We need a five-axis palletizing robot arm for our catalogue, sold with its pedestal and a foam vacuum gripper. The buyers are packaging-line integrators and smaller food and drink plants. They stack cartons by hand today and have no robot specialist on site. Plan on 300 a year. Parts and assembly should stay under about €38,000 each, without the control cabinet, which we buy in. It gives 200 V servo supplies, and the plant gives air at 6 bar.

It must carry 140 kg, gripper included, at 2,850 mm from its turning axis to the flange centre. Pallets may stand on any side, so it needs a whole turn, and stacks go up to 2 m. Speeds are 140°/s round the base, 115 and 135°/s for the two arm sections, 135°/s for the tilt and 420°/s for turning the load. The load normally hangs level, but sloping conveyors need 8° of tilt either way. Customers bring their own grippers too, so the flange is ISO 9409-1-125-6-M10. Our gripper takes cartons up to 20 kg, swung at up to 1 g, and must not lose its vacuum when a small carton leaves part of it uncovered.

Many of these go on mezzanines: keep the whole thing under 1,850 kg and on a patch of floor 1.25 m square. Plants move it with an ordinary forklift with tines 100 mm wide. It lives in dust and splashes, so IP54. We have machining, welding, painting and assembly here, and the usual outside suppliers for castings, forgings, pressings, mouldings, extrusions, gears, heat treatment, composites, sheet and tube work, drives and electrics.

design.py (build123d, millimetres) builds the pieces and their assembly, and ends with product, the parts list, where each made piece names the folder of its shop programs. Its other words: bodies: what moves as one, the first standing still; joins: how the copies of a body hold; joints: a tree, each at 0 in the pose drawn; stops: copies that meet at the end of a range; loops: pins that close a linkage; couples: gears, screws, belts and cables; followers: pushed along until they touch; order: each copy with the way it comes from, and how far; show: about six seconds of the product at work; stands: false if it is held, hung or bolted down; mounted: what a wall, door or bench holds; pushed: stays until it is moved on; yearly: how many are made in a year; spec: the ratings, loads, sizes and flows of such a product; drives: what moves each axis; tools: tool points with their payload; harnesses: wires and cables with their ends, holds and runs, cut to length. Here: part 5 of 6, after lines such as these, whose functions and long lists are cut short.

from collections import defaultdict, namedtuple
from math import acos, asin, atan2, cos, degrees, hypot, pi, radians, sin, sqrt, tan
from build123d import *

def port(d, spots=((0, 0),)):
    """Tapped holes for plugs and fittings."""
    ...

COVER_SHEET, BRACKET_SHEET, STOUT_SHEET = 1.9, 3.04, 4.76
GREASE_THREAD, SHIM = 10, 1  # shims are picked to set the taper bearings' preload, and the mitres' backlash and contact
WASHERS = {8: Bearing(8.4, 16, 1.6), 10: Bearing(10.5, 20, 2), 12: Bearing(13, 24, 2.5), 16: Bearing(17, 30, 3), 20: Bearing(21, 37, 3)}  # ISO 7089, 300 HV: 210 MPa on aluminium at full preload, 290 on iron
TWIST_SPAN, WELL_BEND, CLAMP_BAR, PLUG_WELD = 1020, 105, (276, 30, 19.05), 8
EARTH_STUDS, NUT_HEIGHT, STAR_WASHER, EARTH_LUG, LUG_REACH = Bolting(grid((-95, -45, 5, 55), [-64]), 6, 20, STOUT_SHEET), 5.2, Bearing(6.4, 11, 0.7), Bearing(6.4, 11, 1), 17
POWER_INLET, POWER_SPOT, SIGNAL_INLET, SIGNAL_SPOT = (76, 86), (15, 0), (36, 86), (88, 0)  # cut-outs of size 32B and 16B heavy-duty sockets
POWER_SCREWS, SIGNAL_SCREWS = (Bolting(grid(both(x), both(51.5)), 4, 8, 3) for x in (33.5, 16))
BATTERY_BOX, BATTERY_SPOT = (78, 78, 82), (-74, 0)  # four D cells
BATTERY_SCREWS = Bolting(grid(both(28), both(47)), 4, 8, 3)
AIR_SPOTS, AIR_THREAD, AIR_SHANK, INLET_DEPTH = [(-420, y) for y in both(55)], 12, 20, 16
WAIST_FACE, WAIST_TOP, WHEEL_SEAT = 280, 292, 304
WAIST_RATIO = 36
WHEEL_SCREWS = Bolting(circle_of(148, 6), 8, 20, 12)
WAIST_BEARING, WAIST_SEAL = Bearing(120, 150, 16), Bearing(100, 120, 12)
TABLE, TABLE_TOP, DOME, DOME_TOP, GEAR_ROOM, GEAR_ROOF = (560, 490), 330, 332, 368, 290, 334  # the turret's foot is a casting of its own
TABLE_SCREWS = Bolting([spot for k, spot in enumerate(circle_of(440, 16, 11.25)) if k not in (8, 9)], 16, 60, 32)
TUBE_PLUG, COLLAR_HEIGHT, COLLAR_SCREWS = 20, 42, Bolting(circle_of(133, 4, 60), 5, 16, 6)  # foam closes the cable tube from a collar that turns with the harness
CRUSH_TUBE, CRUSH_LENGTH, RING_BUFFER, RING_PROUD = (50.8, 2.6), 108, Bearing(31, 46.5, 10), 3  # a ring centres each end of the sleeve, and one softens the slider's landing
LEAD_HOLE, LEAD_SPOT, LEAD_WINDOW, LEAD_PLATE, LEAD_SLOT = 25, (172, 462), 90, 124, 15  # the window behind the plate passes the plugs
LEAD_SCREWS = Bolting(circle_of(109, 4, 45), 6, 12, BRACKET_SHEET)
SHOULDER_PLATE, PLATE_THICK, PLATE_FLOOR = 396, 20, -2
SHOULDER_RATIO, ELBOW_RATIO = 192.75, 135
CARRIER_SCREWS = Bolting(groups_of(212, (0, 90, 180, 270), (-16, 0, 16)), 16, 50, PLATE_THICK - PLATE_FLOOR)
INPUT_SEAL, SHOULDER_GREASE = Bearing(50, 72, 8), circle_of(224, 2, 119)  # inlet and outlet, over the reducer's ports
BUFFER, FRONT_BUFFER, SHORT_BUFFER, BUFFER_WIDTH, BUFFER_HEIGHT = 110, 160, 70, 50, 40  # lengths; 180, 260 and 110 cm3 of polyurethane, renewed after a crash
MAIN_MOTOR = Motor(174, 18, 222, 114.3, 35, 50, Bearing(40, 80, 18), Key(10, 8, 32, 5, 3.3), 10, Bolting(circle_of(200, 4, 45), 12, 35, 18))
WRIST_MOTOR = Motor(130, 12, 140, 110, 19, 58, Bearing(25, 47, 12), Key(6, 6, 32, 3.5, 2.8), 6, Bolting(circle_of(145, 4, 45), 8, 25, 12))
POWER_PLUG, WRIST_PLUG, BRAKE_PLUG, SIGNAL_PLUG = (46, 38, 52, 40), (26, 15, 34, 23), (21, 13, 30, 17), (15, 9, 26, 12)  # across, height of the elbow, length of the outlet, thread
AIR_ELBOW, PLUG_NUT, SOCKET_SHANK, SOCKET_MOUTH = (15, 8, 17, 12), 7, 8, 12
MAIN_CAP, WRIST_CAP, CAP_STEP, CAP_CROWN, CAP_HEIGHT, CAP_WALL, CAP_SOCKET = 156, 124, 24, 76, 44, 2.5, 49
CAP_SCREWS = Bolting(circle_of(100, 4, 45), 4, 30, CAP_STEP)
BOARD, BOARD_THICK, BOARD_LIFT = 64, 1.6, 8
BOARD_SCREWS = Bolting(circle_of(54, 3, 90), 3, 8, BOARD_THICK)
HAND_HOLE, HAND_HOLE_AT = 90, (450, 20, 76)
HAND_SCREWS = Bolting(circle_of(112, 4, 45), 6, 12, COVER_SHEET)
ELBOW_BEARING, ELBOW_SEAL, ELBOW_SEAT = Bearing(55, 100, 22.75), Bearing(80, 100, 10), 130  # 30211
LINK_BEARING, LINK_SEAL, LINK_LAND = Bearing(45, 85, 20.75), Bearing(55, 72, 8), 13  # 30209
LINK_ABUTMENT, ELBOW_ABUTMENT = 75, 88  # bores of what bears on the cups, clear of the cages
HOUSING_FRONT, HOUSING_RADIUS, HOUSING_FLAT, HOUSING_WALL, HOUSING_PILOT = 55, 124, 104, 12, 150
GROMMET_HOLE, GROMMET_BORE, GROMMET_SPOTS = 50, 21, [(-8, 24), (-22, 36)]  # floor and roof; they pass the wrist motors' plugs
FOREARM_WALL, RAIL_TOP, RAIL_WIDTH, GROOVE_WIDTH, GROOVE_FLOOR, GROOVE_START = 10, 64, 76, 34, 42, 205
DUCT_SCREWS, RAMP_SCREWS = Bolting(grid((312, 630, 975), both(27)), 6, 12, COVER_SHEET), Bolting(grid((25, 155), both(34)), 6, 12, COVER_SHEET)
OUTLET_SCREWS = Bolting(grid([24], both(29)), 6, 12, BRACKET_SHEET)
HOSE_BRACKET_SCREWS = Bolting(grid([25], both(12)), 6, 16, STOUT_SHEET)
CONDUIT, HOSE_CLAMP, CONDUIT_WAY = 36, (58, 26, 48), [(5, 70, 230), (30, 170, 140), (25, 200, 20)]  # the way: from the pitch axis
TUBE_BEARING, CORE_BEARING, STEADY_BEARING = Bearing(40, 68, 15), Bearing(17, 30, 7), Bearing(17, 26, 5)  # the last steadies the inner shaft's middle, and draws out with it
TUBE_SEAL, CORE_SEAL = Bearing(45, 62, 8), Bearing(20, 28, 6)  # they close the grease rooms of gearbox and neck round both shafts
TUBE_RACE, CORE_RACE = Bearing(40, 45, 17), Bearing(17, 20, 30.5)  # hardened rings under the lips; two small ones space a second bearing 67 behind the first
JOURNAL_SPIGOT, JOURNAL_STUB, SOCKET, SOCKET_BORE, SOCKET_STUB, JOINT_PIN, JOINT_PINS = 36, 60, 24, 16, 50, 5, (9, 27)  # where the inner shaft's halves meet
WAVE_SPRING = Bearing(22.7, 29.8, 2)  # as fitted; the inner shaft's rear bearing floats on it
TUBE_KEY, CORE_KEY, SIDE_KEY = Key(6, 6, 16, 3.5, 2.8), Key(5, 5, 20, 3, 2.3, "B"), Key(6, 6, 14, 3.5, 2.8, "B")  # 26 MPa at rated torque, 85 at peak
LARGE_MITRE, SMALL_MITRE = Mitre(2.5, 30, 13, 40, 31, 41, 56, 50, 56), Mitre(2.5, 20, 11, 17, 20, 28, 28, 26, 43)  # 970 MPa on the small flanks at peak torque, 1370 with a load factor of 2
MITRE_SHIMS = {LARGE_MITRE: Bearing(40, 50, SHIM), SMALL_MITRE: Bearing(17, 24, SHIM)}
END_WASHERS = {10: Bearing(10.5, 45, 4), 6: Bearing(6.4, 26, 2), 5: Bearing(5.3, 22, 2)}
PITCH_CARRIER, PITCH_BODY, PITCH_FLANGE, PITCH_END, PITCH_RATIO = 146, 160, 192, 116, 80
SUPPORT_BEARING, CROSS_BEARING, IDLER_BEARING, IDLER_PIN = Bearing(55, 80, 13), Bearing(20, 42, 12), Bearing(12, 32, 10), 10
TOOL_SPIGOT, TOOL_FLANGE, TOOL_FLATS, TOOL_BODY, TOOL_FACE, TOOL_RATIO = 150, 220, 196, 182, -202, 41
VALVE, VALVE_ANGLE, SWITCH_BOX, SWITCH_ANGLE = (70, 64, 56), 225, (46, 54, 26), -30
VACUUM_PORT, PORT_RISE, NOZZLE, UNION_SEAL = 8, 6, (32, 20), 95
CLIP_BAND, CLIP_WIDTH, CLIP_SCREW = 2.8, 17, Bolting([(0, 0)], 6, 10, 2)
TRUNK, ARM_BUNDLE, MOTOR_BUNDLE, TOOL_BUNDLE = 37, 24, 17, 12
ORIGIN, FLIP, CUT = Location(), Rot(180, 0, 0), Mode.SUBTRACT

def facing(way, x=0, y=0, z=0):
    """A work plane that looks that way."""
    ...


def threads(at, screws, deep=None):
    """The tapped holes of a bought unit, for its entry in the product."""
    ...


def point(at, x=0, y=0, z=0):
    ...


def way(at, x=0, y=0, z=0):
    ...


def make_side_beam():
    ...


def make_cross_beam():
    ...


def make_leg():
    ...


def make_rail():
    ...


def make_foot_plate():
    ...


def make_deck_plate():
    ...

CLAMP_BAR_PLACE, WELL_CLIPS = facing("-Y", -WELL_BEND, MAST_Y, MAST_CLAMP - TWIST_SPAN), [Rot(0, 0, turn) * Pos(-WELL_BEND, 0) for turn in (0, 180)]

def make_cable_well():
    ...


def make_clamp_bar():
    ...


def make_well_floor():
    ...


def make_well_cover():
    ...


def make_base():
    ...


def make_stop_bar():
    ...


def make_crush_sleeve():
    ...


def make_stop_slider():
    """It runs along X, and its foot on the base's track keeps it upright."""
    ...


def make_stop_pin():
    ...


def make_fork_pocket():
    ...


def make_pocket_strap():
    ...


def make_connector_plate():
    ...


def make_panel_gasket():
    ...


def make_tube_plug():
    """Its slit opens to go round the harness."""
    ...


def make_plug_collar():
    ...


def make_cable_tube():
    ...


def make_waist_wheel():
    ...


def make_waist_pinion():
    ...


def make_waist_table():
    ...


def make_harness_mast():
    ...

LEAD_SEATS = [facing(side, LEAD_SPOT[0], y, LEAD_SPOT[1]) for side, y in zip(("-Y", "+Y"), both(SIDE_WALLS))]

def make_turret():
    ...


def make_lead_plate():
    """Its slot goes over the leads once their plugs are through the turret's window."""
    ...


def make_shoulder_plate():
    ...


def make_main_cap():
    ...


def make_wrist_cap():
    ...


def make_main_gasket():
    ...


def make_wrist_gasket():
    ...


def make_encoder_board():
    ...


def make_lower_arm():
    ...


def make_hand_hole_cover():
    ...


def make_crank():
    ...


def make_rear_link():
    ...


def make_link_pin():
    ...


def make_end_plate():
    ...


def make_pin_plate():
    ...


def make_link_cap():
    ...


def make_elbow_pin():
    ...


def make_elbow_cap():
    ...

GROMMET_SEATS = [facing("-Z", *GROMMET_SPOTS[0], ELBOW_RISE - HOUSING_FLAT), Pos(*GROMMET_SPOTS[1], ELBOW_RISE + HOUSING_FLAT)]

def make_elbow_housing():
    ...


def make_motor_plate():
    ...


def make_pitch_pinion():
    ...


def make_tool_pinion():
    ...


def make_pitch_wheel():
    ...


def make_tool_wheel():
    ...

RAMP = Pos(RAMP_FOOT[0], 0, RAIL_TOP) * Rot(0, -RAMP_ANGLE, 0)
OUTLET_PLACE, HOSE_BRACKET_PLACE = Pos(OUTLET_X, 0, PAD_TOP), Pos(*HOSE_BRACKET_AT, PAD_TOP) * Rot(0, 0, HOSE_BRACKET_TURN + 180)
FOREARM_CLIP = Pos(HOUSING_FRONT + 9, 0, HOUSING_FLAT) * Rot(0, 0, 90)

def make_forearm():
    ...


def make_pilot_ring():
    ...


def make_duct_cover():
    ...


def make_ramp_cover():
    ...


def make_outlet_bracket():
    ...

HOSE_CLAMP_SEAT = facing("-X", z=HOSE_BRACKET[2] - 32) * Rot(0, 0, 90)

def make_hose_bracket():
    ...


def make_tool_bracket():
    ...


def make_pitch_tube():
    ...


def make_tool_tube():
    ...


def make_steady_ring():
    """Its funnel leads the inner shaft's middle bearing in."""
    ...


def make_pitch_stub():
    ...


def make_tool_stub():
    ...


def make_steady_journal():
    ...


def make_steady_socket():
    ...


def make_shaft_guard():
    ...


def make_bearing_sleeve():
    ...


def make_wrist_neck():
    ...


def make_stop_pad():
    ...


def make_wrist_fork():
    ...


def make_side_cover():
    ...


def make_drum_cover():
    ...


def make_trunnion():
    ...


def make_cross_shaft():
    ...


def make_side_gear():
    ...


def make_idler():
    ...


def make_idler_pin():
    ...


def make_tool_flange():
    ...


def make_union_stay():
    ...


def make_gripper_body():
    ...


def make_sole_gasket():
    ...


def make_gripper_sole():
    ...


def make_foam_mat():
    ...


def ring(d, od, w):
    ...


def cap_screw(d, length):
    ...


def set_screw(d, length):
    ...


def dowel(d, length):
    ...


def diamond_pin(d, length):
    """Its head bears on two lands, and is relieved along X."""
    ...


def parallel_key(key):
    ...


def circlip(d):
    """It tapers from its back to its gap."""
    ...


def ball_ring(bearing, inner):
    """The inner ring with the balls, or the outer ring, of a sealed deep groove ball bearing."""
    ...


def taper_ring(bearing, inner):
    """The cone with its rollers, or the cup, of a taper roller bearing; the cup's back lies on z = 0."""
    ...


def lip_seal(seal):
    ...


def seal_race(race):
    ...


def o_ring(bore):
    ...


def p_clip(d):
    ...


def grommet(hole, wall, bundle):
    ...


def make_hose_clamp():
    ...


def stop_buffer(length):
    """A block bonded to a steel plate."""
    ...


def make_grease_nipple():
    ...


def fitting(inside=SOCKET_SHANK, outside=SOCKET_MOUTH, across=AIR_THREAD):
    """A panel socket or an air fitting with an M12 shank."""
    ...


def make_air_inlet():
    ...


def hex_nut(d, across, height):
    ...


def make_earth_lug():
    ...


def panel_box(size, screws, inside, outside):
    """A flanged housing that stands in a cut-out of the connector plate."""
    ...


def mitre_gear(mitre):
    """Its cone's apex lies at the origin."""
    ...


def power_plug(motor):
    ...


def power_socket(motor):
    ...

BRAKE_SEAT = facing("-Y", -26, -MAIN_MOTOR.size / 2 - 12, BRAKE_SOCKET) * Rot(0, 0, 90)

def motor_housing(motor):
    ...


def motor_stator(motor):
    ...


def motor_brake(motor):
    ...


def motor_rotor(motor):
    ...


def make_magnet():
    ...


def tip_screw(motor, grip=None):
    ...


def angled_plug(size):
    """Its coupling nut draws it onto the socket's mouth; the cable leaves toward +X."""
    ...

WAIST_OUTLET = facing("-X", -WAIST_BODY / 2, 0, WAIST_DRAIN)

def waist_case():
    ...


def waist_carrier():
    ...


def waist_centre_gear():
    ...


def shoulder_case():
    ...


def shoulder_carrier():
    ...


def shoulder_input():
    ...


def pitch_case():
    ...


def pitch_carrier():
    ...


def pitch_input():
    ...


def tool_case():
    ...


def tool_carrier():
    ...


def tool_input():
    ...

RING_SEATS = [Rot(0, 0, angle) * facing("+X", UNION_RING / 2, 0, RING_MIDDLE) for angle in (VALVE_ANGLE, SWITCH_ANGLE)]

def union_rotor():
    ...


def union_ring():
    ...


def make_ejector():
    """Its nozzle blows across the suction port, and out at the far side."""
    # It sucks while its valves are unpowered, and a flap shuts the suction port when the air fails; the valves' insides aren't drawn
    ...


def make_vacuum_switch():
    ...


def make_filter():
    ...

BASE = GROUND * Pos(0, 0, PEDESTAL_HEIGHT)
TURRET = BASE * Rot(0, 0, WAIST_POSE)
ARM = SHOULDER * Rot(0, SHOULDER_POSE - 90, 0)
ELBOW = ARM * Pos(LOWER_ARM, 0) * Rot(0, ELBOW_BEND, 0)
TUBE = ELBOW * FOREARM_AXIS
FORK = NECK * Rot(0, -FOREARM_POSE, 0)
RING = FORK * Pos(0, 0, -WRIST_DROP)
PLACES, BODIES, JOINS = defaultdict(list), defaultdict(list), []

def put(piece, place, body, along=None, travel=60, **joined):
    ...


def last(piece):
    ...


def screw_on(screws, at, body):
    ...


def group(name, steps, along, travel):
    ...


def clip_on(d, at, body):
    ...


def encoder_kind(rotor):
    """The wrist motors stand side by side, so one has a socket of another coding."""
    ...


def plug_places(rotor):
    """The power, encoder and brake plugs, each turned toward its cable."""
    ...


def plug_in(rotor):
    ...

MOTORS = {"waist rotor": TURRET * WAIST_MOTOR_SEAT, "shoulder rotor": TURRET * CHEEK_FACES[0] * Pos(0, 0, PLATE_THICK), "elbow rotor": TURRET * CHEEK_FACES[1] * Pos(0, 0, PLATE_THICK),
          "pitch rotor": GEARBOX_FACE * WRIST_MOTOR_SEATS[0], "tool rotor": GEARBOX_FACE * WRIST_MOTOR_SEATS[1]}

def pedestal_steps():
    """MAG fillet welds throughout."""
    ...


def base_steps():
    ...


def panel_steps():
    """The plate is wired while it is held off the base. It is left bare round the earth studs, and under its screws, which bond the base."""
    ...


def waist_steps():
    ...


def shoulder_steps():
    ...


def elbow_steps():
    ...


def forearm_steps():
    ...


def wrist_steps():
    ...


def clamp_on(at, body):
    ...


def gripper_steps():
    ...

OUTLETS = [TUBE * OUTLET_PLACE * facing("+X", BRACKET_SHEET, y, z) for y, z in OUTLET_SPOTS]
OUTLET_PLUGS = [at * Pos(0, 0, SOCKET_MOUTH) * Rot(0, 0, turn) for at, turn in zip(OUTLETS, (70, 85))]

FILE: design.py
def dressing_steps():
    outlet, bracket, cover = TUBE * OUTLET_PLACE, TUBE * HOSE_BRACKET_PLACE, ARM * Pos(HAND_HOLE_AT)
    sockets = [s for piece, at in zip(("Signal socket", "Air union"), OUTLETS) for s in (put(piece, at, "forearm"), put("Panel nut", at * facing("-Z", z=-BRACKET_SHEET), "forearm"))]
    steps = [*clip_on(TOOL_BUNDLE, TUBE * FOREARM_CLIP, "forearm"), *group("outlet", [put("Outlet bracket", outlet, "forearm"), *sockets], outlet, 60), screw_on(OUTLET_SCREWS, outlet, "forearm")]
    steps += [s for rotor in MOTORS for s in plug_in(rotor)] + [put(piece, at, "forearm", travel=8) for piece, at in zip(("Signal plug", "Air elbow"), OUTLET_PLUGS)]
    for seat in (TURRET * seat for seat in LEAD_SEATS):  # the harness now lies in place, and its holes are closed round it
        steps += [put("Lead plate", seat, "turret", travel=10), screw_on(LEAD_SCREWS, seat, "turret"), put("Lead grommet", seat * Pos(0, 0, BRACKET_SHEET), "turret", travel=12, snap=last("Lead plate"))]
    steps += [put("Grommet", ELBOW * seat, "forearm", travel=20, snap="Elbow housing-1") for seat in GROMMET_SEATS]
    steps.append(put("Tube plug", TURRET * Pos(0, 0, DOME_TOP + COLLAR_HEIGHT - TUBE_PLUG - 1), "turret", travel=22, glue="Plug collar-1"))
    steps += [put("Hose bracket", bracket, "forearm"), screw_on(HOSE_BRACKET_SCREWS, bracket, "forearm"), *clamp_on(bracket * HOSE_CLAMP_SEAT, "forearm")]
    return steps + panel_steps() + [put("Hand hole cover", cover, "lower arm"), screw_on(HAND_SCREWS, cover, "lower arm"),
                                    put("Duct cover", duct := TUBE * Pos(0, 0, RAIL_TOP), "forearm"), screw_on(DUCT_SCREWS, duct, "forearm"),
                                    put("Ramp cover", TUBE * RAMP, "forearm"), screw_on(RAMP_SCREWS, TUBE * RAMP, "forearm")]


ORDER = pedestal_steps() + base_steps() + waist_steps() + shoulder_steps() + elbow_steps() + forearm_steps() + wrist_steps() + gripper_steps() + dressing_steps()


# ================================================================ Wiring
# The controller stands in its own cabinet, whose stop button cuts the drives and drops the brakes. Through the base's inlets it gives:
#   200 V three-phase from one servo amplifier for each motor. At 0.83 N m/A the main motors take 36 A at rated torque and 120 A at peak,
#     through 70 A contacts and single cores; the wrist motors take 9.6 and 39 A, through 16 A contacts
#   90 V, 0.5 A from one brake output for each motor; 5 V, 0.1 A and an RS-485 pair for each encoder
#   24 V, 0.5 A, outputs to stop the suction and to blow off, and the vacuum switch's input for the gripper, and air at 6 bar
# The cabinet fuses each of these. The leads from the battery box's plug share the encoders' contacts in the signal inlet, and give them 6 V,
# so that they count turns while the controller is off or unplugged. The second air inlet is spare.
# The power inlet's frame has the leading earth contacts. The wrist motors' earths end on its terminals, and a wire joins it to the
# connector plate, where each main motor's earth has a stud.
# In each encoder cable A is twisted with B and +5V with GND. Its screen is earthed at both ends: at the base under a screen clamp
# on the signal inlet's earthed frame; at the motor the plug's shell grips it, and a lead joins the socket's shell to the motor's frame.
MOTOR_CORE, WRIST_CABLE, BRAKE_CABLE = "16 mm2 flex PTFE 600 V", "6x1.5 screened PTFE robot cable", "2x0.5 robot cable"
ENCODER_CABLE, TOOL_CABLE, VALVE_CABLE, AIR_HOSE = "3x2x0.14 screened twisted-pair robot cable", "5x0.25 robot cable", "3x0.25 cable", "soft black PU hose 8x5"
PHASES, EARTH, SCREEN = [("U", "brown"), ("V", "black"), ("W", "grey")], ("PE", "green-yellow"), ("PE", "screen")
MAIN_AMPS, WRIST_AMPS = 36, 9.6
WRIST_PINS = [1, 2, 6, "PE", 4, 5]  # U, V, W, earth and brake on the M23 5+PE power insert; the M40 insert's contacts are marked U, V, W and PE
BRAKE_CORES = [("BK+", "brown"), ("BK-", "blue")]
ENCODER_CORES = [("+5V", "red"), ("GND", "black"), ("A", "white"), ("B", "green"), ("VBAT", "yellow")]
TOOL_CORES = [("+24V", "brown"), ("VACUUM", "white"), ("0V", "blue"), ("VALVE", "black"), ("BLOW", "grey")]


def wire_end(copy, by, at, **more):
    return {"on": copy, "by": by, "at": point(at), "out": way(at, z=1), **more}


def plug_end(socket, plug, by, at, size):
    return wire_end(socket, by, at * facing("+X", size[2], 0, size[1]), drawn=plug)


def hold(copy, z, along="y"):
    piece, count = copy.rsplit("-", 1)
    at = PLACES[piece][int(count) - 1]
    return {"by": copy, "at": point(at, z=z), "along": way(at, **{along: 1})}


def led(at, *points):
    return [point(at, *p) for p in points]


def covered(cover, *via):
    return {"via": list(via), "cover": cover}


def cable(kind, start, end, cores, amps, start_pins=range(1, 9), end_pins=range(1, 9), name=""):
    return {"kind": kind, "from": start, "to": end,
            "cores": [[net if net == "PE" else name + net, str(a), str(b), colour, 0 if net == "PE" else 0.5 if "BK" in net else amps] for (net, colour), a, b in zip(cores, start_pins, end_pins)]}


def encoder_pair(k, rotor):
    """The copies of an axis's encoder socket and plug."""
    kind = encoder_kind(rotor)
    return [f"{kind} {half}-{1 if kind == 'Coded' else k}" for half in ("socket", "plug")]


def arm_harness():
    """It is made on a board, and laid from the turret up the arm and down through the cable tube and the well; its clamps then latch round it.
    The motors' plugs and the battery's pass every hole on their way. The crimped contacts snap into the two inlets at the base's window."""
    inlet = lambda piece, depth: PLACES[piece][0] * facing("-Z", z=-depth)
    ends = {"power": wire_end("Connector plate-1", "heavy-duty 29", inlet("Power inlet", INLET_DEPTH), drawn="Power inlet-1", amps=70, mm2=16, fitted_in_place=True),
            "signal": wire_end("Connector plate-1", "heavy-duty 40", inlet("Signal inlet", INLET_DEPTH), drawn="Signal inlet-1", amps=10, fitted_in_place=True),
            "battery": wire_end("Battery box-1", "Micro-Fit 2x5", inlet("Battery box", INLET_DEPTH), row=way(BASE, y=1)),
            **{f"earth {k}": wire_end(f"Earth nut-{2 * k + 1}", "ring M6", at * facing("+Y", 0, LUG_REACH, EARTH_LUG.w / 2), drawn=f"Earth lug-{k + 1}") for k, at in enumerate(PLACES["Earth lug"])},
            "air": wire_end("Air inlet-1", "fitting", inlet("Air inlet", AIR_SHANK)),
            "tool": wire_end(last("Signal socket"), "solder", OUTLETS[0] * facing("-Z", z=-SOCKET_SHANK)),
            "tool air": wire_end("Air union-1", "fitting", OUTLETS[1] * facing("-Z", z=-SOCKET_SHANK))}
    holds = {name: hold(f"Clip {d}-{k}", d / 2 + CLIP_BAND) for name, d, k in (
        ("well return", TRUNK, 1), ("well", TRUNK, 2), ("base", TRUNK, 3), ("mast", TRUNK, 4), ("mast top", ARM_BUNDLE, 1), ("mast back", MOTOR_BUNDLE, 1),
        ("arm root", ARM_BUNDLE, 2), ("arm end", ARM_BUNDLE, 3), ("elbow", ARM_BUNDLE, 4), ("forearm", TOOL_BUNDLE, 1))}
    for name, copy, wall in (("floor", "Grommet-1", HOUSING_WALL), ("roof", "Grommet-2", HOUSING_WALL), ("cheek 2", "Lead grommet-1", BRACKET_SHEET), ("cheek 3", "Lead grommet-2", BRACKET_SHEET)):
        holds[name] = hold(copy, -wall / 2, "z") | {"after": copy}
    holds["root"] = {"at": point(TUBE, 102, 0, 108), "along": way(TUBE, 1, 0, -0.27)}
    holds["conduit end"] = {"at": point(TUBE, 268, 0, 63), "along": way(TUBE, 1, 0, -0.27)}
    holds["ramp"] = {"at": point(TUBE * RAMP, 70, 0, -16), "along": way(TUBE * RAMP, x=1)}
    runs = [covered("ties", "power", 355, "base"), covered("ties", "signal", 370, "base"), covered("sleeve", "battery", 375, "base"),
            *[[f"earth {k}", length, "base"] for k, length in enumerate((425, 385, 385, 390))],
            ["air", 255, *led(BASE, (-390, -45, 115)), "base"],
            covered("sleeve", "base", 735, *led(BASE, (-155, 0, -10)), "well return"), covered("sleeve", "well return", 350, *led(BASE * CLAMP_BAR_PLACE, (0, -WELL_BEND - 8, 21)), "well"),
            covered("sleeve", "well", TWIST_SPAN + 1, "mast"),
            covered("sleeve", "mast", 285, *led(TURRET, (-2, -45, 550), (-12, -130, 565)), "power 1"), ["mast", 295, *led(TURRET, (-20, -25, 580), (-60, -65, 635)), "encoder 1"],
            ["mast", 355, *led(TURRET, (-15, -35, 530), (-70, -130, 525), (-130, -178, 490)), "brake 1"],
            covered("sleeve", "mast", 400, *led(TURRET, (25, -35, 515), (90, -75, 455), (160, -150, 460)), "cheek 2"),  # under the buffers' brackets
            covered("sleeve", "mast", 195, *led(TURRET, (14, 34, 545)), "mast back"), covered("sleeve", "mast back", 262, *led(TURRET, (165, 125, 470)), "cheek 3"),
            ["mast", 125, "mast top"], covered("sleeve", "mast top", 730, *led(ARM, (0, 0, 0), (250, 0, -70)), "arm root"), covered("ties", "arm root", 438, "arm end"),
            covered("sleeve", "arm end", 450, "elbow"), covered("sleeve", "elbow", 46, "floor"), covered("sleeve", "floor", 220, *led(TUBE, (-17, 62, 0)), "roof"),
            covered("sleeve", "roof", 135, *led(TUBE, (0, 28, 140)), "forearm"), covered("grey sleeve", "forearm", 39, "root"), covered("grey conduit 23", "root", 172, "conduit end"),
            covered("grey sleeve", "conduit end", 802, *led(TUBE, *[(x, 0, 54) for x in (310, 470, 640, 810, 990)]), "ramp") | {"in": "Duct cover-1"}, ["ramp", 115, "tool"], ["ramp", 115, "tool air"]]
    for k, side in ((2, -1), (3, 1)):
        fork = f"motor {k}"
        holds[fork] = {"at": point(TURRET, 200, side * 325, 505), "along": way(TURRET, 0.4, side * 0.6, 0.7)}
        runs += [covered("sleeve", f"cheek {k}", 97, fork), covered("sleeve", fork, 125, f"power {k}"),
                 [fork, 305, *led(TURRET, (215, side * 420, 530), (220, side * 515, 565)), f"encoder {k}"], [fork, 150 if side < 0 else 165, *led(TURRET, (225, side * 375, 575)), f"brake {k}"]]
    for k, side in ((4, 1), (5, -1)):
        runs += [["roof", 285 - side * 15, *led(TUBE, (-65, 30 + side * 25, 160), (-150, side * 60, 125)), f"power {k}"],
                 ["roof", 395, *led(TUBE, (-60, 30 + side * 6, 145), (-180, side * 8, 100), (-300, side * 8, 80)), f"encoder {k}"]]
    cables = [cable(TOOL_CABLE, "signal", "tool", TOOL_CORES, 0.5, range(26, 31)), {"kind": AIR_HOSE, "d": 8, "from": "air", "to": "tool air"}]
    wires = [["PE", "power.PE", "earth 0.1", f"{MOTOR_CORE} {EARTH[1]}"], ["PE", "signal.PE", "power.PE4", f"1.5 mm2 flex {EARTH[1]}"]]
    for k, rotor in enumerate(MOTORS, 1):
        (power, encoder, brake), name = plug_places(rotor), f"J{k} "
        phase_pins, brake_pins = [3 * k - 2, 3 * k - 1, 3 * k], [14 + 2 * k, 15 + 2 * k]
        ends[f"encoder {k}"] = plug_end(*encoder_pair(k, rotor), "M12 6", encoder, SIGNAL_PLUG) | {"keyed": "B-coded" if encoder_kind(rotor) == "Coded" else "A-coded"}  # five contacts and the shell
        cables.append(cable(ENCODER_CABLE, "signal", f"encoder {k}", [*ENCODER_CORES, SCREEN], 0.1, [*range(5 * k - 4, 5 * k + 1), f"PE{k + 1}"], [*range(1, 6), "shell"], name) | {"d": 5})
        wires += [[name + "VBAT", f"battery.{2 * k - 1}", f"signal.{5 * k}", "0.25 mm2 red", 0.1], [name + "GND", f"battery.{2 * k}", f"signal.{5 * k - 3}", "0.25 mm2 black", 0.1]]
        if k <= 3:
            ends[f"power {k}"] = plug_end(f"Main motor-{k}", f"Power plug-{k}", "M40 4", power, POWER_PLUG)
            ends[f"brake {k}"] = plug_end(f"Main motor-{k}", f"Brake plug-{k}", "M17 4", brake, BRAKE_PLUG)
            wires += [[name + net, f"power.{pin}", f"power {k}.{net}", f"{MOTOR_CORE} {colour}", MAIN_AMPS] for pin, (net, colour) in zip(phase_pins, PHASES)]
            wires.append(["PE", f"earth {k}.1", f"power {k}.PE", f"{MOTOR_CORE} {EARTH[1]}"])
            cables.append(cable(BRAKE_CABLE, "power", f"brake {k}", BRAKE_CORES, 0.5, brake_pins, name=name))
        else:
            ends[f"power {k}"] = plug_end(f"Wrist motor-{k - 3}", f"Wrist plug-{k - 3}", "M23 6", power, WRIST_PLUG) | {"keyed": "labelled with its axis"}
            cables.append(cable(WRIST_CABLE, "power", f"power {k}", [*PHASES, EARTH, *BRAKE_CORES], WRIST_AMPS, [*phase_pins, f"PE{k - 2}", *brake_pins], WRIST_PINS, name))
    return {"name": "Arm", "after": "Air elbow-1", "ends": ends, "holds": holds, "runs": runs, "cables": cables, "wires": wires}


def gripper_harness():
    ejector, switch = (RING * seat for seat in RING_SEATS)
    ends = {"outlet": plug_end(last("Signal socket"), last("Signal plug"), "M12 5", OUTLET_PLUGS[0], SIGNAL_PLUG),
            "air": wire_end("Air elbow-1", "fitting", OUTLET_PLUGS[1] * facing("+X", AIR_ELBOW[2], 0, AIR_ELBOW[1])),
            "switch": wire_end("Vacuum switch-1", "lead", switch * facing("+X", SWITCH_BOX[0] / 2, -14, 13)), "ejector": wire_end("Vacuum ejector-1", "fitting", ejector * facing("+X", VALVE[0] / 2, *NOZZLE))}
    runs = [["outlet", 60, "forearm"], ["air", 62, "forearm"],
            covered("conduit 29", "forearm", 550, *led(FORK, *CONDUIT_WAY), "upper"), covered("conduit 29", "upper", 68, "lower"),
            ["lower", 280, *led(RING, (60, 150, 0), (115, 70, -30)), "switch"], ["lower", 490, *led(RING, (60, 152, 5), (112, 60, -12), (105, -50, 3), (30, -122, 0)), "ejector"]]
    return {"name": "Gripper", "ends": ends, "holds": {name: hold(f"Hose clamp-{k}", HOSE_CLAMP[2] / 2) for k, name in enumerate(("upper", "lower", "forearm"), 1)}, "runs": runs,
            "cables": [cable(TOOL_CABLE, "outlet", "switch", TOOL_CORES, 0.5), {"kind": AIR_HOSE, "d": 8, "from": "air", "to": "ejector"}]}


def valve_harness():
    ejector, switch = (RING * seat for seat in RING_SEATS)
    ends = {"switch": wire_end("Vacuum switch-1", "lead", switch * facing("-X", -SWITCH_BOX[0] / 2, -14, 13)), "valve": wire_end("Vacuum ejector-1", "lead", ejector * facing("+X", VALVE[0] / 2, 4, 40))}
    return {"name": "Valve", "ends": ends, "runs": [["switch", 180, *led(RING, (30, -125, -36)), "valve"]], "cables": [cable(VALVE_CABLE, "switch", "valve", TOOL_CORES[2:], 0.1)]}


def encoder_harness(k, rotor):
    cap = PLACES["Encoder board"][k - 1] * Pos(0, 0, -BOARD_LIFT)
    post = PLACES["Encoder board"][k - 1] * facing("-Y", *BOARD_SCREWS.spots[1], BOARD_THICK)
    ends = {"board": {"board": f"Encoder board-{k}", "ref": "J1"}, "socket": wire_end(encoder_pair(k, rotor)[0], "lead", cap * facing("-Z", 0, -CAP_SOCKET, CAP_STEP - SOCKET_SHANK), pitch=1.2),
            "frame": wire_end(f"Screw M3x8-{3 * k - 1}", "ring M3", post, row=way(cap, z=1))}
    return {"name": f"Encoder {k}", "after": f"Encoder board-{k}", "ends": ends, "runs": [["board", 95, *led(cap, (0, 8, 32), (8, -14, 28), (4, -36, 10)), "socket"], ["frame", 65, *led(cap, (-16, -42, 16)), "socket"]],
            "wires": [[net, f"board.{pin}", f"socket.{pin}", f"AWG28 {colour} PTFE", 0.1] for pin, (net, colour) in enumerate(ENCODER_CORES, 1)] + [["PE", "frame.1", "socket.shell", f"AWG24 {EARTH[1]} PTFE"]]}


HARNESSES = [arm_harness(), gripper_harness(), valve_harness(), *[encoder_harness(*axis) for axis in enumerate(MOTORS, 1)]]


def copies(piece, shape):
    return [place * shape for place in PLACES[piece]]


if __name__ == "__main__":
    assembly = Compound(children=[
        *copies("Foot plate", make_foot_plate()),  # Foot plate
        *copies("Leg", make_leg()),  # Leg
        *copies("Rail", make_rail()),  # Rail
        *copies("Side beam", make_side_beam()),  # Side beam
        *copies("Cross beam", make_cross_beam()),  # Cross beam
        *copies("Deck plate", make_deck_plate()),  # Deck plate
        *copies("Cable well", make_cable_well()),  # Cable well
        *copies("Clamp bar", make_clamp_bar()),  # Clamp bar
        *copies("Well floor", make_well_floor()),  # Well floor
        *copies("Base", make_base()),  # Base
        *copies("Pocket strap", make_pocket_strap()),  # Pocket strap
        *copies("Fork pocket", make_fork_pocket()),  # Fork pocket
        *copies("Stop slider", make_stop_slider()),  # Stop slider
        *copies("Crush sleeve", make_crush_sleeve()),  # Crush sleeve
        *copies("Stop bar", make_stop_bar()),  # Stop bar
        *copies("Stop pin", make_stop_pin()),  # Stop pin
        *copies("Cable tube", make_cable_tube()),  # Cable tube
        *copies("Waist wheel", make_waist_wheel()),  # Waist wheel
        *copies("Waist table", make_waist_table()),  # Waist table
        *copies("Plug collar", make_plug_collar()),  # Plug collar
        *copies("Turret", make_turret()),  # Turret
        *copies("Harness mast", make_harness_mast()),  # Harness mast
        *copies("Encoder board", make_encoder_board()),  # Encoder board
        *copies("Main gasket", make_main_gasket()),  # Main gasket
        *copies("Main cap", make_main_cap()),  # Main cap
        *copies("Waist pinion", make_waist_pinion()),  # Waist pinion
        *copies("Lower arm", make_lower_arm()),  # Lower arm
        *copies("Crank", make_crank()),  # Crank
        *copies("Shoulder plate", make_shoulder_plate()),  # Shoulder plate
        *copies("Elbow housing", make_elbow_housing()),  # Elbow housing
        *copies("Elbow pin", make_elbow_pin()),  # Elbow pin
        *copies("Elbow cap", make_elbow_cap()),  # Elbow cap
        *copies("Rear link", make_rear_link()),  # Rear link
        *copies("Link pin", make_link_pin()),  # Link pin
        *copies("Pin plate", make_pin_plate()),  # Pin plate
        *copies("End plate", make_end_plate()),  # End plate

        *copies("Link cap", make_link_cap()),  # Link cap
        *copies("Shaft guard", make_shaft_guard()),  # Shaft guard
        *copies("Pilot ring", make_pilot_ring()),  # Pilot ring
        *copies("Forearm", make_forearm()),  # Forearm
        *copies("Tool tube", make_tool_tube()),  # Tool tube
        *copies("Tool stub", make_tool_stub()),  # Tool stub
        *copies("Steady journal", make_steady_journal()),  # Steady journal
        *copies("Steady socket", make_steady_socket()),  # Steady socket
        *copies("Bearing sleeve", make_bearing_sleeve()),  # Bearing sleeve
        *copies("Steady ring", make_steady_ring()),  # Steady ring
        *copies("Pitch tube", make_pitch_tube()),  # Pitch tube
        *copies("Pitch stub", make_pitch_stub()),  # Pitch stub
        *copies("Pitch wheel", make_pitch_wheel()),  # Pitch wheel
        *copies("Tool wheel", make_tool_wheel()),  # Tool wheel
        *copies("Motor plate", make_motor_plate()),  # Motor plate
        *copies("Wrist gasket", make_wrist_gasket()),  # Wrist gasket
        *copies("Wrist cap", make_wrist_cap()),  # Wrist cap
        *copies("Pitch pinion", make_pitch_pinion()),  # Pitch pinion
        *copies("Tool pinion", make_tool_pinion()),  # Tool pinion
        *copies("Wrist neck", make_wrist_neck()),  # Wrist neck
        *copies("Stop pad", make_stop_pad()),  # Stop pad
        *copies("Wrist fork", make_wrist_fork()),  # Wrist fork
        *copies("Trunnion", make_trunnion()),  # Trunnion
        *copies("Cross shaft", make_cross_shaft()),  # Cross shaft
        *copies("Side gear", make_side_gear()),  # Side gear
        *copies("Idler pin", make_idler_pin()),  # Idler pin
        *copies("Idler", make_idler()),  # Idler
        *copies("Side cover", make_side_cover()),  # Side cover
        *copies("Drum cover", make_drum_cover()),  # Drum cover
        *copies("Tool flange", make_tool_flange()),  # Tool flange
        *copies("Tool bracket", make_tool_bracket()),  # Tool bracket
        *copies("Union stay", make_union_stay()),  # Union stay
        *copies("Gripper body", make_gripper_body()),  # Gripper body
        *copies("Sole gasket", make_sole_gasket()),  # Sole gasket
        *copies("Gripper sole", make_gripper_sole()),  # Gripper sole
        *copies("Foam mat", make_foam_mat()),  # Foam mat
        *copies("Outlet bracket", make_outlet_bracket()),  # Outlet bracket
        *copies("Hose bracket", make_hose_bracket()),  # Hose bracket
        *copies("Connector plate", make_connector_plate()),  # Connector plate
        *copies("Panel gasket", make_panel_gasket()),  # Panel gasket
        *copies("Well cover", make_well_cover()),  # Well cover
        *copies("Tube plug", make_tube_plug()),  # Tube plug
        *copies("Lead plate", make_lead_plate()),  # Lead plate
        *copies("Hand hole cover", make_hand_hole_cover()),  # Hand hole cover
        *copies("Duct cover", make_duct_cover()),  # Duct cover
        *copies("Ramp cover", make_ramp_cover()),  # Ramp cover
        *copies("Clip 37", p_clip(TRUNK)),  # Clip 37
        *copies("Air inlet", make_air_inlet()),  # Air inlet
        *copies("Waist reducer carrier", waist_carrier()),  # Waist reducer carrier
        *copies("Waist reducer case", waist_case()),  # Waist reducer case
        *copies("Waist centre gear", waist_centre_gear()),  # Waist centre gear
        *copies("Waist bearing outer", ball_ring(WAIST_BEARING, inner=False)),  # Waist bearing outer
        *copies("Waist bearing inner", ball_ring(WAIST_BEARING, inner=True)),  # Waist bearing inner
        *copies("Waist seal", lip_seal(WAIST_SEAL)),  # Waist seal
        *copies("Grease nipple", make_grease_nipple()),  # Grease nipple
        *copies("Grease plug M10", set_screw(10, 10)),  # Grease plug M10
        *copies("Buffer", stop_buffer(BUFFER)),  # Buffer
        *copies("Front buffer", stop_buffer(FRONT_BUFFER)),  # Front buffer
        *copies("Short buffer", stop_buffer(SHORT_BUFFER)),  # Short buffer
        *copies("Ring buffer", ring(*RING_BUFFER)),  # Ring buffer
        *copies("Clip 24", p_clip(ARM_BUNDLE)),  # Clip 24
        *copies("Clip 17", p_clip(MOTOR_BUNDLE)),  # Clip 17
        *copies("O-ring 108x3", o_ring(108)),  # O-ring 108x3
        *copies("Main motor", motor_housing(MAIN_MOTOR)),  # Main motor
        *copies("Main motor stator", motor_stator(MAIN_MOTOR)),  # Main motor stator
        *copies("Main motor brake", motor_brake(MAIN_MOTOR)),  # Main motor brake
        *copies("Main motor rotor", motor_rotor(MAIN_MOTOR)),  # Main motor rotor
        *copies("Main motor bearing", ring(*MAIN_MOTOR.bearing)),  # Main motor bearing
        *copies("Signal socket", fitting()),  # Signal socket
        *copies("Coded socket", fitting()),  # Coded socket
        *copies("Encoder magnet", make_magnet()),  # Encoder magnet
        *copies("Panel nut", hex_nut(AIR_THREAD, 15, 2.5)),  # Panel nut
        *copies("Key 10x8x32", parallel_key(MAIN_MOTOR.key)),  # Key 10x8x32
        *copies("End washer M10", ring(*END_WASHERS[10])),  # End washer M10
        *copies("Shoulder reducer carrier", shoulder_carrier()),  # Shoulder reducer carrier
        *copies("Shoulder reducer case", shoulder_case()),  # Shoulder reducer case
        *copies("Seal 50x72", lip_seal(INPUT_SEAL)),  # Seal 50x72
        *copies("Seal 55x72", lip_seal(LINK_SEAL)),  # Seal 55x72
        *copies("Seal 45x62", lip_seal(TUBE_SEAL)),  # Seal 45x62
        *copies("Seal 20x28", lip_seal(CORE_SEAL)),  # Seal 20x28
        *copies("Shoulder input gear", shoulder_input()),  # Shoulder input gear
        *copies("Elbow reducer carrier", shoulder_carrier()),  # Elbow reducer carrier
        *copies("Elbow reducer case", shoulder_case()),  # Elbow reducer case
        *copies("Elbow input gear", shoulder_input()),  # Elbow input gear
        *copies("Grommet", grommet(GROMMET_HOLE, HOUSING_WALL, GROMMET_BORE)),  # Grommet
        *copies("Elbow seal", lip_seal(ELBOW_SEAL)),  # Elbow seal
        *copies("Elbow bearing outer", taper_ring(ELBOW_BEARING, inner=False)),  # Elbow bearing outer
        *copies("Elbow bearing inner", taper_ring(ELBOW_BEARING, inner=True)),  # Elbow bearing inner
        *copies("Elbow shim", ring(ELBOW_ABUTMENT, ELBOW_BEARING.od, SHIM)),  # Elbow shim
        *copies("O-ring 95x3", o_ring(95)),  # O-ring 95x3
        *copies("Link bearing outer", taper_ring(LINK_BEARING, inner=False)),  # Link bearing outer
        *copies("Link bearing inner", taper_ring(LINK_BEARING, inner=True)),  # Link bearing inner
        *copies("Link shim", ring(LINK_ABUTMENT, LINK_BEARING.od, SHIM)),  # Link shim
        *copies("Core bearing outer", ball_ring(CORE_BEARING, inner=False)),  # Core bearing outer
        *copies("Core bearing inner", ball_ring(CORE_BEARING, inner=True)),  # Core bearing inner
        *copies("Key 5x5x20", parallel_key(CORE_KEY)),  # Key 5x5x20
        *copies("Small mitre gear", mitre_gear(SMALL_MITRE)),  # Small mitre gear
        *copies("Small mitre shim", ring(*MITRE_SHIMS[SMALL_MITRE])),  # Small mitre shim
        *copies("Large mitre shim", ring(*MITRE_SHIMS[LARGE_MITRE])),  # Large mitre shim
        *copies("Tube bearing outer", ball_ring(TUBE_BEARING, inner=False)),  # Tube bearing outer
        *copies("Tube bearing inner", ball_ring(TUBE_BEARING, inner=True)),  # Tube bearing inner
        *copies("Circlip 68", circlip(68)),  # Circlip 68
        *copies("Steady bearing outer", ball_ring(STEADY_BEARING, inner=False)),  # Steady bearing outer
        *copies("Steady bearing inner", ball_ring(STEADY_BEARING, inner=True)),  # Steady bearing inner
        *copies("Tube race", seal_race(TUBE_RACE)),  # Tube race
        *copies("Core race", seal_race(CORE_RACE)),  # Core race
        *copies("Wave spring", ring(*WAVE_SPRING)),  # Wave spring
        *copies("Key 6x6x16", parallel_key(TUBE_KEY)),  # Key 6x6x16
        *copies("Large mitre gear", mitre_gear(LARGE_MITRE)),  # Large mitre gear
        *copies("Set screw M6", set_screw(6, 8)),  # Set screw M6
        *copies("Circlip 40", circlip(40)),  # Circlip 40
        *copies("End washer M5", ring(*END_WASHERS[5])),  # End washer M5
        *copies("O-ring 104x3", o_ring(104)),  # O-ring 104x3
        *copies("Wrist motor", motor_housing(WRIST_MOTOR)),  # Wrist motor
        *copies("Wrist motor stator", motor_stator(WRIST_MOTOR)),  # Wrist motor stator
        *copies("Wrist motor brake", motor_brake(WRIST_MOTOR)),  # Wrist motor brake
        *copies("Wrist motor rotor", motor_rotor(WRIST_MOTOR)),  # Wrist motor rotor
        *copies("Wrist motor bearing", ring(*WRIST_MOTOR.bearing)),  # Wrist motor bearing
        *copies("Key 6x6x32", parallel_key(WRIST_MOTOR.key)),  # Key 6x6x32
        *copies("End washer M6", ring(*END_WASHERS[6])),  # End washer M6
        *copies("Pitch reducer carrier", pitch_carrier()),  # Pitch reducer carrier
        *copies("Pitch reducer case", pitch_case()),  # Pitch reducer case
        *copies("Pitch input shaft", pitch_input()),  # Pitch input shaft
        *copies("Tool reducer carrier", tool_carrier()),  # Tool reducer carrier
        *copies("Tool reducer case", tool_case()),  # Tool reducer case
        *copies("Tool input shaft", tool_input()),  # Tool input shaft
        *copies("Support bearing outer", ball_ring(SUPPORT_BEARING, inner=False)),  # Support bearing outer
        *copies("Support bearing inner", ball_ring(SUPPORT_BEARING, inner=True)),  # Support bearing inner
        *copies("Circlip 80", circlip(80)),  # Circlip 80
        *copies("Cross bearing outer", ball_ring(CROSS_BEARING, inner=False)),  # Cross bearing outer
        *copies("Cross bearing inner", ball_ring(CROSS_BEARING, inner=True)),  # Cross bearing inner
        *copies("Key 6x6x14", parallel_key(SIDE_KEY)),  # Key 6x6x14
        *copies("Circlip 20", circlip(20)),  # Circlip 20
        *copies("Idler bearing outer", ball_ring(IDLER_BEARING, inner=False)),  # Idler bearing outer
        *copies("Idler bearing inner", ball_ring(IDLER_BEARING, inner=True)),  # Idler bearing inner
        *copies("Circlip 12", circlip(12)),  # Circlip 12
        *copies("Grease plug M6", set_screw(6, 6)),  # Grease plug M6
        *copies("Union rotor", union_rotor()),  # Union rotor
        *copies("Union ring", union_ring()),  # Union ring
        *copies("Vacuum ejector", make_ejector()),  # Vacuum ejector
        *copies("Vacuum switch", make_vacuum_switch()),  # Vacuum switch
        *copies("Hose clamp", make_hose_clamp()),  # Hose clamp
        *copies("Relief filter", make_filter()),  # Relief filter
        *copies("Air union", fitting()),  # Air union
        *copies("Clip 12", p_clip(TOOL_BUNDLE)),  # Clip 12
        *copies("Lead grommet", grommet(LEAD_HOLE, BRACKET_SHEET, MOTOR_BUNDLE)),  # Lead grommet
        *copies("Power plug", angled_plug(POWER_PLUG)),  # Power plug
        *copies("Signal plug", angled_plug(SIGNAL_PLUG)),  # Signal plug
        *copies("Coded plug", angled_plug(SIGNAL_PLUG)),  # Coded plug
        *copies("Brake plug", angled_plug(BRAKE_PLUG)),  # Brake plug
        *copies("Wrist plug", angled_plug(WRIST_PLUG)),  # Wrist plug
        *copies("Air elbow", angled_plug(AIR_ELBOW)),  # Air elbow
        *copies("Star washer", ring(*STAR_WASHER)),  # Star washer
        *copies("Earth nut", hex_nut(EARTH_STUDS.d, 10, NUT_HEIGHT)),  # Earth nut
        *copies("Earth lug", make_earth_lug()),  # Earth lug
        *copies("Power inlet", panel_box(POWER_INLET, POWER_SCREWS, INLET_DEPTH, 28)),  # Power inlet
        *copies("Signal inlet", panel_box(SIGNAL_INLET, SIGNAL_SCREWS, INLET_DEPTH, 28)),  # Signal inlet
        *copies("Battery box", panel_box(BATTERY_BOX, BATTERY_SCREWS, INLET_DEPTH, BATTERY_BOX[2] - INLET_DEPTH)),  # Battery box
        *copies("Washer M8", ring(*WASHERS[8])),  # Washer M8
        *copies("Washer M10", ring(*WASHERS[10])),  # Washer M10
        *copies("Washer M12", ring(*WASHERS[12])),  # Washer M12
        *copies("Washer M16", ring(*WASHERS[16])),  # Washer M16
        *copies("Washer M20", ring(*WASHERS[20])),  # Washer M20
        *copies("Dowel 5x24", dowel(JOINT_PIN, SOCKET)),  # Dowel 5x24
        *copies("Dowel 6x20", dowel(6, 20)),  # Dowel 6x20
        *copies("Dowel 10x20", dowel(10, 20)),  # Dowel 10x20
        *copies("Dowel 12x30", dowel(12, 30)),  # Dowel 12x30
        *copies("Diamond pin 6x20", diamond_pin(6, 20)),  # Diamond pin 6x20
        *copies("Diamond pin 10x20", diamond_pin(10, 20)),  # Diamond pin 10x20
        *copies("Diamond pin 12x30", diamond_pin(12, 30)),  # Diamond pin 12x30
        *copies("Screw M3x8", cap_screw(3, 8)),  # Screw M3x8
        *copies("Screw M4x8", cap_screw(4, 8)),  # Screw M4x8
        *copies("Screw M4x10", cap_screw(4, 10)),  # Screw M4x10
        *copies("Screw M4x12", cap_screw(4, 12)),  # Screw M4x12
        *copies("Screw M4x30", cap_screw(4, 30)),  # Screw M4x30
        *copies("Screw M5x16", cap_screw(5, 16)),  # Screw M5x16
        *copies("Screw M5x30", cap_screw(5, 30)),  # Screw M5x30
        *copies("Screw M6x10", cap_screw(6, 10)),  # Screw M6x10
        *copies("Screw M6x12", cap_screw(6, 12)),  # Screw M6x12
        *copies("Screw M6x16", cap_screw(6, 16)),  # Screw M6x16
        *copies("Screw M6x20", cap_screw(6, 20)),  # Screw M6x20
        *copies("Screw M8x20", cap_screw(8, 20)),  # Screw M8x20
        *copies("Screw M8x25", cap_screw(8, 25)),  # Screw M8x25
        *copies("Screw M8x35", cap_screw(8, 35)),  # Screw M8x35
        *copies("Screw M10x25", cap_screw(10, 25)),  # Screw M10x25
        *copies("Screw M10x40", cap_screw(10, 40)),  # Screw M10x40
        *copies("Screw M10x45", cap_screw(10, 45)),  # Screw M10x45
        *copies("Screw M10x90", cap_screw(10, 90)),  # Screw M10x90
        *copies("Screw M12x30", cap_screw(12, 30)),  # Screw M12x30
        *copies("Screw M12x35", cap_screw(12, 35)),  # Screw M12x35
        *copies("Screw M12x45", cap_screw(12, 45)),  # Screw M12x45
        *copies("Screw M12x50", cap_screw(12, 50)),  # Screw M12x50
        *copies("Screw M16x40", cap_screw(16, 40)),  # Screw M16x40
        *copies("Screw M16x50", cap_screw(16, 50)),  # Screw M16x50
        *copies("Screw M16x60", cap_screw(16, 60)),  # Screw M16x60
        *copies("Screw M16x90", cap_screw(16, 90)),  # Screw M16x90
        *copies("Screw M16x110", cap_screw(16, 110)),  # Screw M16x110
        *copies("Screw M20x55", cap_screw(20, 55)),  # Screw M20x55
    ])

YELLOW, BLACK, BRIGHT = "#ecc91e paint", "black paint", "bright steel"
STEEL, ALLOY_STEEL, GEAR_STEEL, BEARING_STEEL = "mild steel S235", "alloy steel 42CrMo4", "case-hardening steel 16MnCr5", "bearing steel 100Cr6"
# The aluminium castings are in temper T6, which yields at 165 MPa; the forearm sees 86 MPa at the elbow's peak torque.
# The motors' fast gears are case-hardened, so their flanks bear 1470 MPa; at peak torque, with a load factor of 2, they see 850 (waist), 815 (tool) and 760 (pitch).
# The 42CrMo4 is bought quenched and tempered. The shoulder, pin and end plates are of it: they bear the heads of fully tightened screws without washers.
STRONG_STEEL, IRON, CAST_ALUMINIUM, ALUMINIUM = "structural steel S355", "ductile iron", "aluminium A356", "aluminium 6061-T6"
MAIN_MOTOR_NAME = "AC servo motor 200 V 5.5 kW, 30 N m, 100 N m peak, 4000 rpm, 174 flange, sealed shaft 35 x 50, with 90 V spring brake 35 N m, M40 and M17 sockets"
WRIST_MOTOR_NAME = "AC servo motor 200 V 2.5 kW, 8 N m, 32 N m peak, 4000 rpm, 130 flange, sealed shaft 19 x 58, with 90 V spring brake 8 N m, M23 socket"
WAIST_REDUCER = f"hollow cycloidal reducer {WAIST_RATIO}:1, 3900 N m, with main bearings and centre gear"
SHOULDER_REDUCER, ELBOW_REDUCER = (f"two-stage cycloidal reducer {ratio}:1, 4900 N m, with main bearings and input gear" for ratio in (SHOULDER_RATIO, ELBOW_RATIO))
PITCH_REDUCER = f"two-stage cycloidal reducer {PITCH_RATIO}:1, 800 N m, with main bearings and input shaft"
TOOL_REDUCER = f"two-stage cycloidal reducer {TOOL_RATIO}:1, 600 N m, with main bearings and input shaft"
ROTARY_UNION = "rotary union for vacuum, ISO 9409-1-125-6-M10"


def made(name, material, finish):
    return {name: {"folder": name.lower().replace(" ", "_"), "material": material, "finish": finish}}


def bought(name, grams=None, finish=BRIGHT, material="steel", **more):
    return {"bought": name, "material": material, "finish": finish, **({"grams": grams} if grams else {}), **more}


def stud(d, pitch, length):
    return [{"male": True, "d": d, "pitch": pitch, "from": [0, 0, 0], "to": [0, 0, -length]}]


def coupling(plug, at=None):
    """The thread of a plug's nut, or of its socket at that place."""
    return [{"male": at is not None, "d": plug[3], "pitch": 1.5 if plug is POWER_PLUG else 1, "from": point(at or ORIGIN), "to": point(at or ORIGIN, z=-PLUG_NUT)}]


def motor_threads(motor):
    sockets = coupling(power_plug(motor), power_socket(motor)) + coupling(BRAKE_PLUG, BRAKE_SEAT) * (motor is MAIN_MOTOR)
    return sockets + threads(Pos(0, 0, motor.length), CAP_SCREWS) + threads(Pos(0, 0, motor.length + BOARD_LIFT), BOARD_SCREWS)


def grease_thread(at):
    return threads(at, port(GREASE_THREAD), GREASE_THREAD + 3)


def hinge(name, on, moves, at, span=None, pose=0, **more):
    """A hinge about the z axis of that place."""
    return {"name": name, "type": "hinge", "on": on, "moves": moves, "at": point(at), "axis": way(at, z=1), **({"range": [end - pose for end in span]} if span else {}), **more}


def shaft(name, on, at, z=0):
    return hinge(name, on, name, at * Pos(0, 0, z))


def couple(follows, drive, ratio, follower, driver, **more):
    return {"follows": follows, "drive": drive, "ratio": ratio, "between": [follower, driver], **more}


def drive(joint, motor, number, rated, peak, speed, **more):
    return {"joint": joint, "by": [f"{motor} stator-{number}", f"{motor} rotor-{number}"], "rated": rated, "peak": peak, "speed": speed, "brake": True, **more}


def move(seconds, waist, shoulder, elbow, tool):
    """The controller keeps the flange level by pitching against the forearm."""
    return {"move": {"waist": waist, "shoulder": shoulder, "elbow": elbow, "pitch": -elbow, "tool": tool}, "seconds": seconds}


ACROSS = facing("+Y")
SOCKET_THREADS = stud(AIR_THREAD, 1, SOCKET_SHANK) + coupling(SIGNAL_PLUG, Pos(0, 0, SOCKET_MOUTH))
product = {
    "name": "Five-axis palletizing robot, 140 kg",
    "yearly": 300,
    "pieces": {
        **made("Foot plate", STEEL, BLACK),
        **made("Leg", STEEL, BLACK),
        **made("Rail", STEEL, BLACK),
        **made("Side beam", STEEL, BLACK),
        **made("Cross beam", STEEL, BLACK),
        **made("Deck plate", STEEL, BLACK),
        **made("Cable well", STEEL, BLACK),
        **made("Clamp bar", STEEL, BLACK),
        **made("Well floor", STEEL, BLACK),
        **made("Base", IRON, BLACK),
        **made("Pocket strap", STEEL, BLACK),
        **made("Fork pocket", STEEL, BLACK),
        **made("Stop slider", STRONG_STEEL, "blackened steel"),
        **made("Crush sleeve", STEEL, "blackened steel"),
        **made("Stop bar", ALLOY_STEEL, "blackened steel"),
        **made("Stop pin", ALLOY_STEEL, "blackened steel"),
        **made("Cable tube", ALLOY_STEEL, BRIGHT),
        **made("Waist wheel", GEAR_STEEL, BRIGHT),
        **made("Waist table", IRON, YELLOW),
        **made("Plug collar", ALUMINIUM, "aluminium"),
        **made("Turret", IRON, YELLOW),
        **made("Harness mast", STEEL, "zinc steel"),
        **made("Encoder board", "FR4", "green plastic"),
        **made("Main gasket", "foam", "black rubber"),
        **made("Main cap", "PC-ABS V0", "#c8202c plastic"),
        **made("Waist pinion", GEAR_STEEL, BRIGHT),
        **made("Lower arm", IRON, YELLOW),
        **made("Crank", IRON, YELLOW),
        **made("Shoulder plate", ALLOY_STEEL, YELLOW),
        **made("Elbow housing", IRON, YELLOW),
        **made("Elbow pin", ALLOY_STEEL, BRIGHT),
        **made("Elbow cap", ALUMINIUM, "aluminium"),
        **made("Rear link", IRON, YELLOW),
        **made("Link pin", ALLOY_STEEL, BRIGHT),
        **made("Pin plate", ALLOY_STEEL, "zinc steel"),
        **made("End plate", ALLOY_STEEL, "zinc steel"),
        **made("Link cap", ALUMINIUM, YELLOW),
        **made("Shaft guard", ALUMINIUM, "aluminium"),
        **made("Pilot ring", ALUMINIUM, "aluminium"),
        **made("Forearm", CAST_ALUMINIUM, YELLOW),
        **made("Tool tube", STRONG_STEEL, BRIGHT),
        **made("Tool stub", STRONG_STEEL, BRIGHT),
        **made("Steady journal", STRONG_STEEL, BRIGHT),
        **made("Steady socket", STRONG_STEEL, BRIGHT),
        **made("Bearing sleeve", ALLOY_STEEL, BRIGHT),
        **made("Steady ring", ALUMINIUM, "aluminium"),
        **made("Pitch tube", STRONG_STEEL, BRIGHT),
        **made("Pitch stub", STRONG_STEEL, BRIGHT),
        **made("Pitch wheel", GEAR_STEEL, BRIGHT),
        **made("Tool wheel", GEAR_STEEL, BRIGHT),
        **made("Motor plate", ALUMINIUM, YELLOW),
        **made("Wrist gasket", "foam", "black rubber"),
        **made("Wrist cap", "PC-ABS V0", "#c8202c plastic"),
        **made("Pitch pinion", GEAR_STEEL, BRIGHT),
        **made("Tool pinion", GEAR_STEEL, BRIGHT),
        **made("Wrist neck", CAST_ALUMINIUM, YELLOW),
        **made("Stop pad", STEEL, BLACK),
        **made("Wrist fork", CAST_ALUMINIUM, YELLOW),
        **made("Trunnion", ALLOY_STEEL, BRIGHT),
        **made("Cross shaft", ALLOY_STEEL, BRIGHT),
        **made("Side gear", GEAR_STEEL, BRIGHT),
        **made("Idler pin", ALLOY_STEEL, BRIGHT),
        **made("Idler", GEAR_STEEL, BRIGHT),
        **made("Side cover", ALUMINIUM, YELLOW),
        **made("Drum cover", ALUMINIUM, YELLOW),
        **made("Tool flange", ALLOY_STEEL, "blackened steel"),
        **made("Tool bracket", STRONG_STEEL, "zinc steel"),
        **made("Union stay", STEEL, BLACK),
        **made("Gripper body", ALUMINIUM, "#1f74b8 paint"),
        **made("Sole gasket", "rubber", "black rubber"),
        **made("Gripper sole", "aluminium 5052-H32", "aluminium"),
        **made("Foam mat", "foam", "black rubber"),
        **made("Outlet bracket", STEEL, "zinc steel"),
        **made("Hose bracket", STRONG_STEEL, "zinc steel"),
        **made("Connector plate", STEEL, BLACK),
        **made("Panel gasket", "rubber", "black rubber"),
        **made("Well cover", STEEL, BLACK),
        **made("Tube plug", "foam", "black rubber"),
        **made("Lead plate", STEEL, YELLOW),
        **made("Hand hole cover", STEEL, YELLOW),
        **made("Duct cover", STEEL, YELLOW),
        **made("Ramp cover", STEEL, YELLOW),
        "Clip 37": bought("hinged ratchet P-clamp for a 37 bundle, one screw; opens and latches with its screw tight", 37, "black rubber"),
        "Air inlet": bought("air coupling NW 7.2, M12 bulkhead stud", 150, "black plastic", "brass", threads=stud(12, 1.75, AIR_SHANK)),
        "Waist reducer carrier": bought(WAIST_REDUCER, 48000, BLACK),
        "Waist reducer case": bought(WAIST_REDUCER, 42000, BLACK, threads=threads(Pos(0, 0, WAIST_FACE), TABLE_SCREWS, 30) + grease_thread(WAIST_OUTLET)),
        "Waist centre gear": bought(WAIST_REDUCER, 4500, threads=threads(Pos(0, 0, WHEEL_SEAT), WHEEL_SCREWS, 10)),
        "Waist bearing outer": bought("deep groove ball bearing 6824-2RS, 120 x 150 x 16", 182, material=BEARING_STEEL),
        "Waist bearing inner": bought("deep groove ball bearing 6824-2RS, 120 x 150 x 16", 388, material=BEARING_STEEL),
        "Waist seal": bought("rotary shaft seal 100 x 120 x 12, type A, nbr", 75, "black rubber", "rubber"),
        "Grease nipple": bought("grease nipple M10x1.5, straight", 8, "zinc steel", threads=stud(10, 1.5, 7)),
        "Grease plug M10": {"bought": "ISO4026 M10x10"},
        "Buffer": bought("polyurethane stop buffer 110 x 50 x 40, 92 Shore A, on a steel plate", 470, "black rubber"),
        "Front buffer": bought("polyurethane stop buffer 160 x 50 x 40, 92 Shore A, on a steel plate", 690, "black rubber"),
        "Short buffer": bought("polyurethane stop buffer 70 x 50 x 40, 92 Shore A, on a steel plate", 300, "black rubber"),
        "Ring buffer": bought("polyurethane ring buffer 31 x 46.5 x 10, 92 Shore A", 11, "black rubber", "TPU"),
        "Clip 24": bought("hinged ratchet P-clamp for a 24 bundle, one screw; opens and latches with its screw tight", 24, "black rubber"),
        "Clip 17": bought("hinged ratchet P-clamp for a 17 bundle, one screw; opens and latches with its screw tight", 17, "black rubber"),
        "O-ring 108x3": {"bought": "ORING 108x3"},
        "Main motor": bought(MAIN_MOTOR_NAME, 6000, BLACK, "aluminium", threads=motor_threads(MAIN_MOTOR)),
        "Main motor stator": bought(MAIN_MOTOR_NAME, 12000, "copper"),
        "Main motor brake": bought(MAIN_MOTOR_NAME, 4000, "zinc steel"),
        "Main motor rotor": bought(MAIN_MOTOR_NAME, 6300, threads=threads(facing("-Z", z=-MAIN_MOTOR.shaft_length), tip_screw(MAIN_MOTOR))),
        "Main motor bearing": bought(MAIN_MOTOR_NAME, 370, material=BEARING_STEEL),
        "Signal socket": bought("M12 panel socket, A-coded, 5 pins and a shell lead, 4 A, 60 V", 14, "chrome", "brass", threads=SOCKET_THREADS),
        "Coded socket": bought("M12 panel socket, B-coded, 5 pins and a shell lead, 4 A, 60 V", 14, "chrome", "brass", threads=SOCKET_THREADS),
        "Encoder magnet": bought("diametral NdFeB encoder magnet 8 x 2.5, N35SH, in a brass cup for an 8 shaft", 3, "brass", "brass"),
        "Panel nut": bought("hex lock nut M12x1", 2, "chrome", "brass", threads=[{"male": False, "d": 12, "pitch": 1, "from": [0, 0, 0], "to": [0, 0, 2.5]}]),
        "Key 10x8x32": bought("parallel key DIN6885 A 10 x 8 x 32", material="steel C45"),
        "End washer M10": bought("shaft end washer 10.5 x 45 x 4"),
        "Shoulder reducer carrier": bought(SHOULDER_REDUCER, 42000, threads=threads(Pos(0, 0, PLATE_FLOOR), CARRIER_SCREWS)),
        "Shoulder reducer case": bought(SHOULDER_REDUCER, 16000, BLACK),
        "Seal 50x72": bought("rotary shaft seal 50 x 72 x 8, type A, nbr", 35, "black rubber", "rubber"),
        "Seal 55x72": bought("rotary shaft seal 55 x 72 x 8, type A, nbr", 30, "black rubber", "rubber"),
        "Seal 45x62": bought("rotary shaft seal 45 x 62 x 8, type A, nbr", 25, "black rubber", "rubber"),
        "Seal 20x28": bought("rotary shaft seal 20 x 28 x 6, type A, nbr", 4, "black rubber", "rubber"),
        "Shoulder input gear": bought(SHOULDER_REDUCER, 750),
        "Elbow reducer carrier": bought(ELBOW_REDUCER, 42000, threads=threads(Pos(0, 0, PLATE_FLOOR), CARRIER_SCREWS)),
        "Elbow reducer case": bought(ELBOW_REDUCER, 16000, BLACK),
        "Elbow input gear": bought(ELBOW_REDUCER, 750),
        "Grommet": bought("split cable grommet for a 21 bundle and a 50 hole in a 12 wall", 34, "black rubber", "rubber"),
        "Elbow seal": bought("rotary shaft seal 80 x 100 x 10, type A, nbr", 55, "black rubber", "rubber"),
        "Elbow bearing outer": bought("taper roller bearing 30211, 55 x 100 x 22.75", 230, material=BEARING_STEEL),
        "Elbow bearing inner": bought("taper roller bearing 30211, 55 x 100 x 22.75", 470, material=BEARING_STEEL),
        "Elbow shim": bought("bearing shim ring 88 x 100 x 1, steel"),
        "O-ring 95x3": {"bought": "ORING 95x3"},
        "Link bearing outer": bought("taper roller bearing 30209, 45 x 85 x 20.75", 158, material=BEARING_STEEL),
        "Link bearing inner": bought("taper roller bearing 30209, 45 x 85 x 20.75", 322, material=BEARING_STEEL),
        "Link shim": bought("bearing shim ring 75 x 85 x 1, steel"),
        "Core bearing outer": bought("deep groove ball bearing 6903-2RS C3, 17 x 30 x 7", 6, material=BEARING_STEEL),
        "Core bearing inner": bought("deep groove ball bearing 6903-2RS C3, 17 x 30 x 7", 12, material=BEARING_STEEL),
        "Key 5x5x20": bought("parallel key DIN6885 B 5 x 5 x 20", material="steel C45"),
        "Small mitre gear": bought("case-hardened and ground mitre gear, module 2.5, 20 teeth, bore 17 with keyway", 130),
        "Small mitre shim": bought("shim ring 17 x 24 x 1, steel, DIN 988"),
        "Large mitre shim": bought("shim ring 40 x 50 x 1, steel, DIN 988"),
        "Tube bearing outer": bought("deep groove ball bearing 6008-2RS C3, 40 x 68 x 15", 61, material=BEARING_STEEL),
        "Tube bearing inner": bought("deep groove ball bearing 6008-2RS C3, 40 x 68 x 15", 129, material=BEARING_STEEL),
        "Circlip 68": bought("bore circlip DIN 472 68 x 2.5", material="spring steel", finish="blackened steel", flexible=True),
        "Steady bearing outer": bought("deep groove ball bearing 6803-2RS C3, 17 x 26 x 5", 3, material=BEARING_STEEL),
        "Steady bearing inner": bought("deep groove ball bearing 6803-2RS C3, 17 x 26 x 5", 5, material=BEARING_STEEL),
        "Tube race": bought("hardened and plunge-ground seal running ring IR 40 x 45 x 17", material=BEARING_STEEL),
        "Core race": bought("hardened and plunge-ground seal running ring IR 17 x 20 x 30.5", material=BEARING_STEEL),
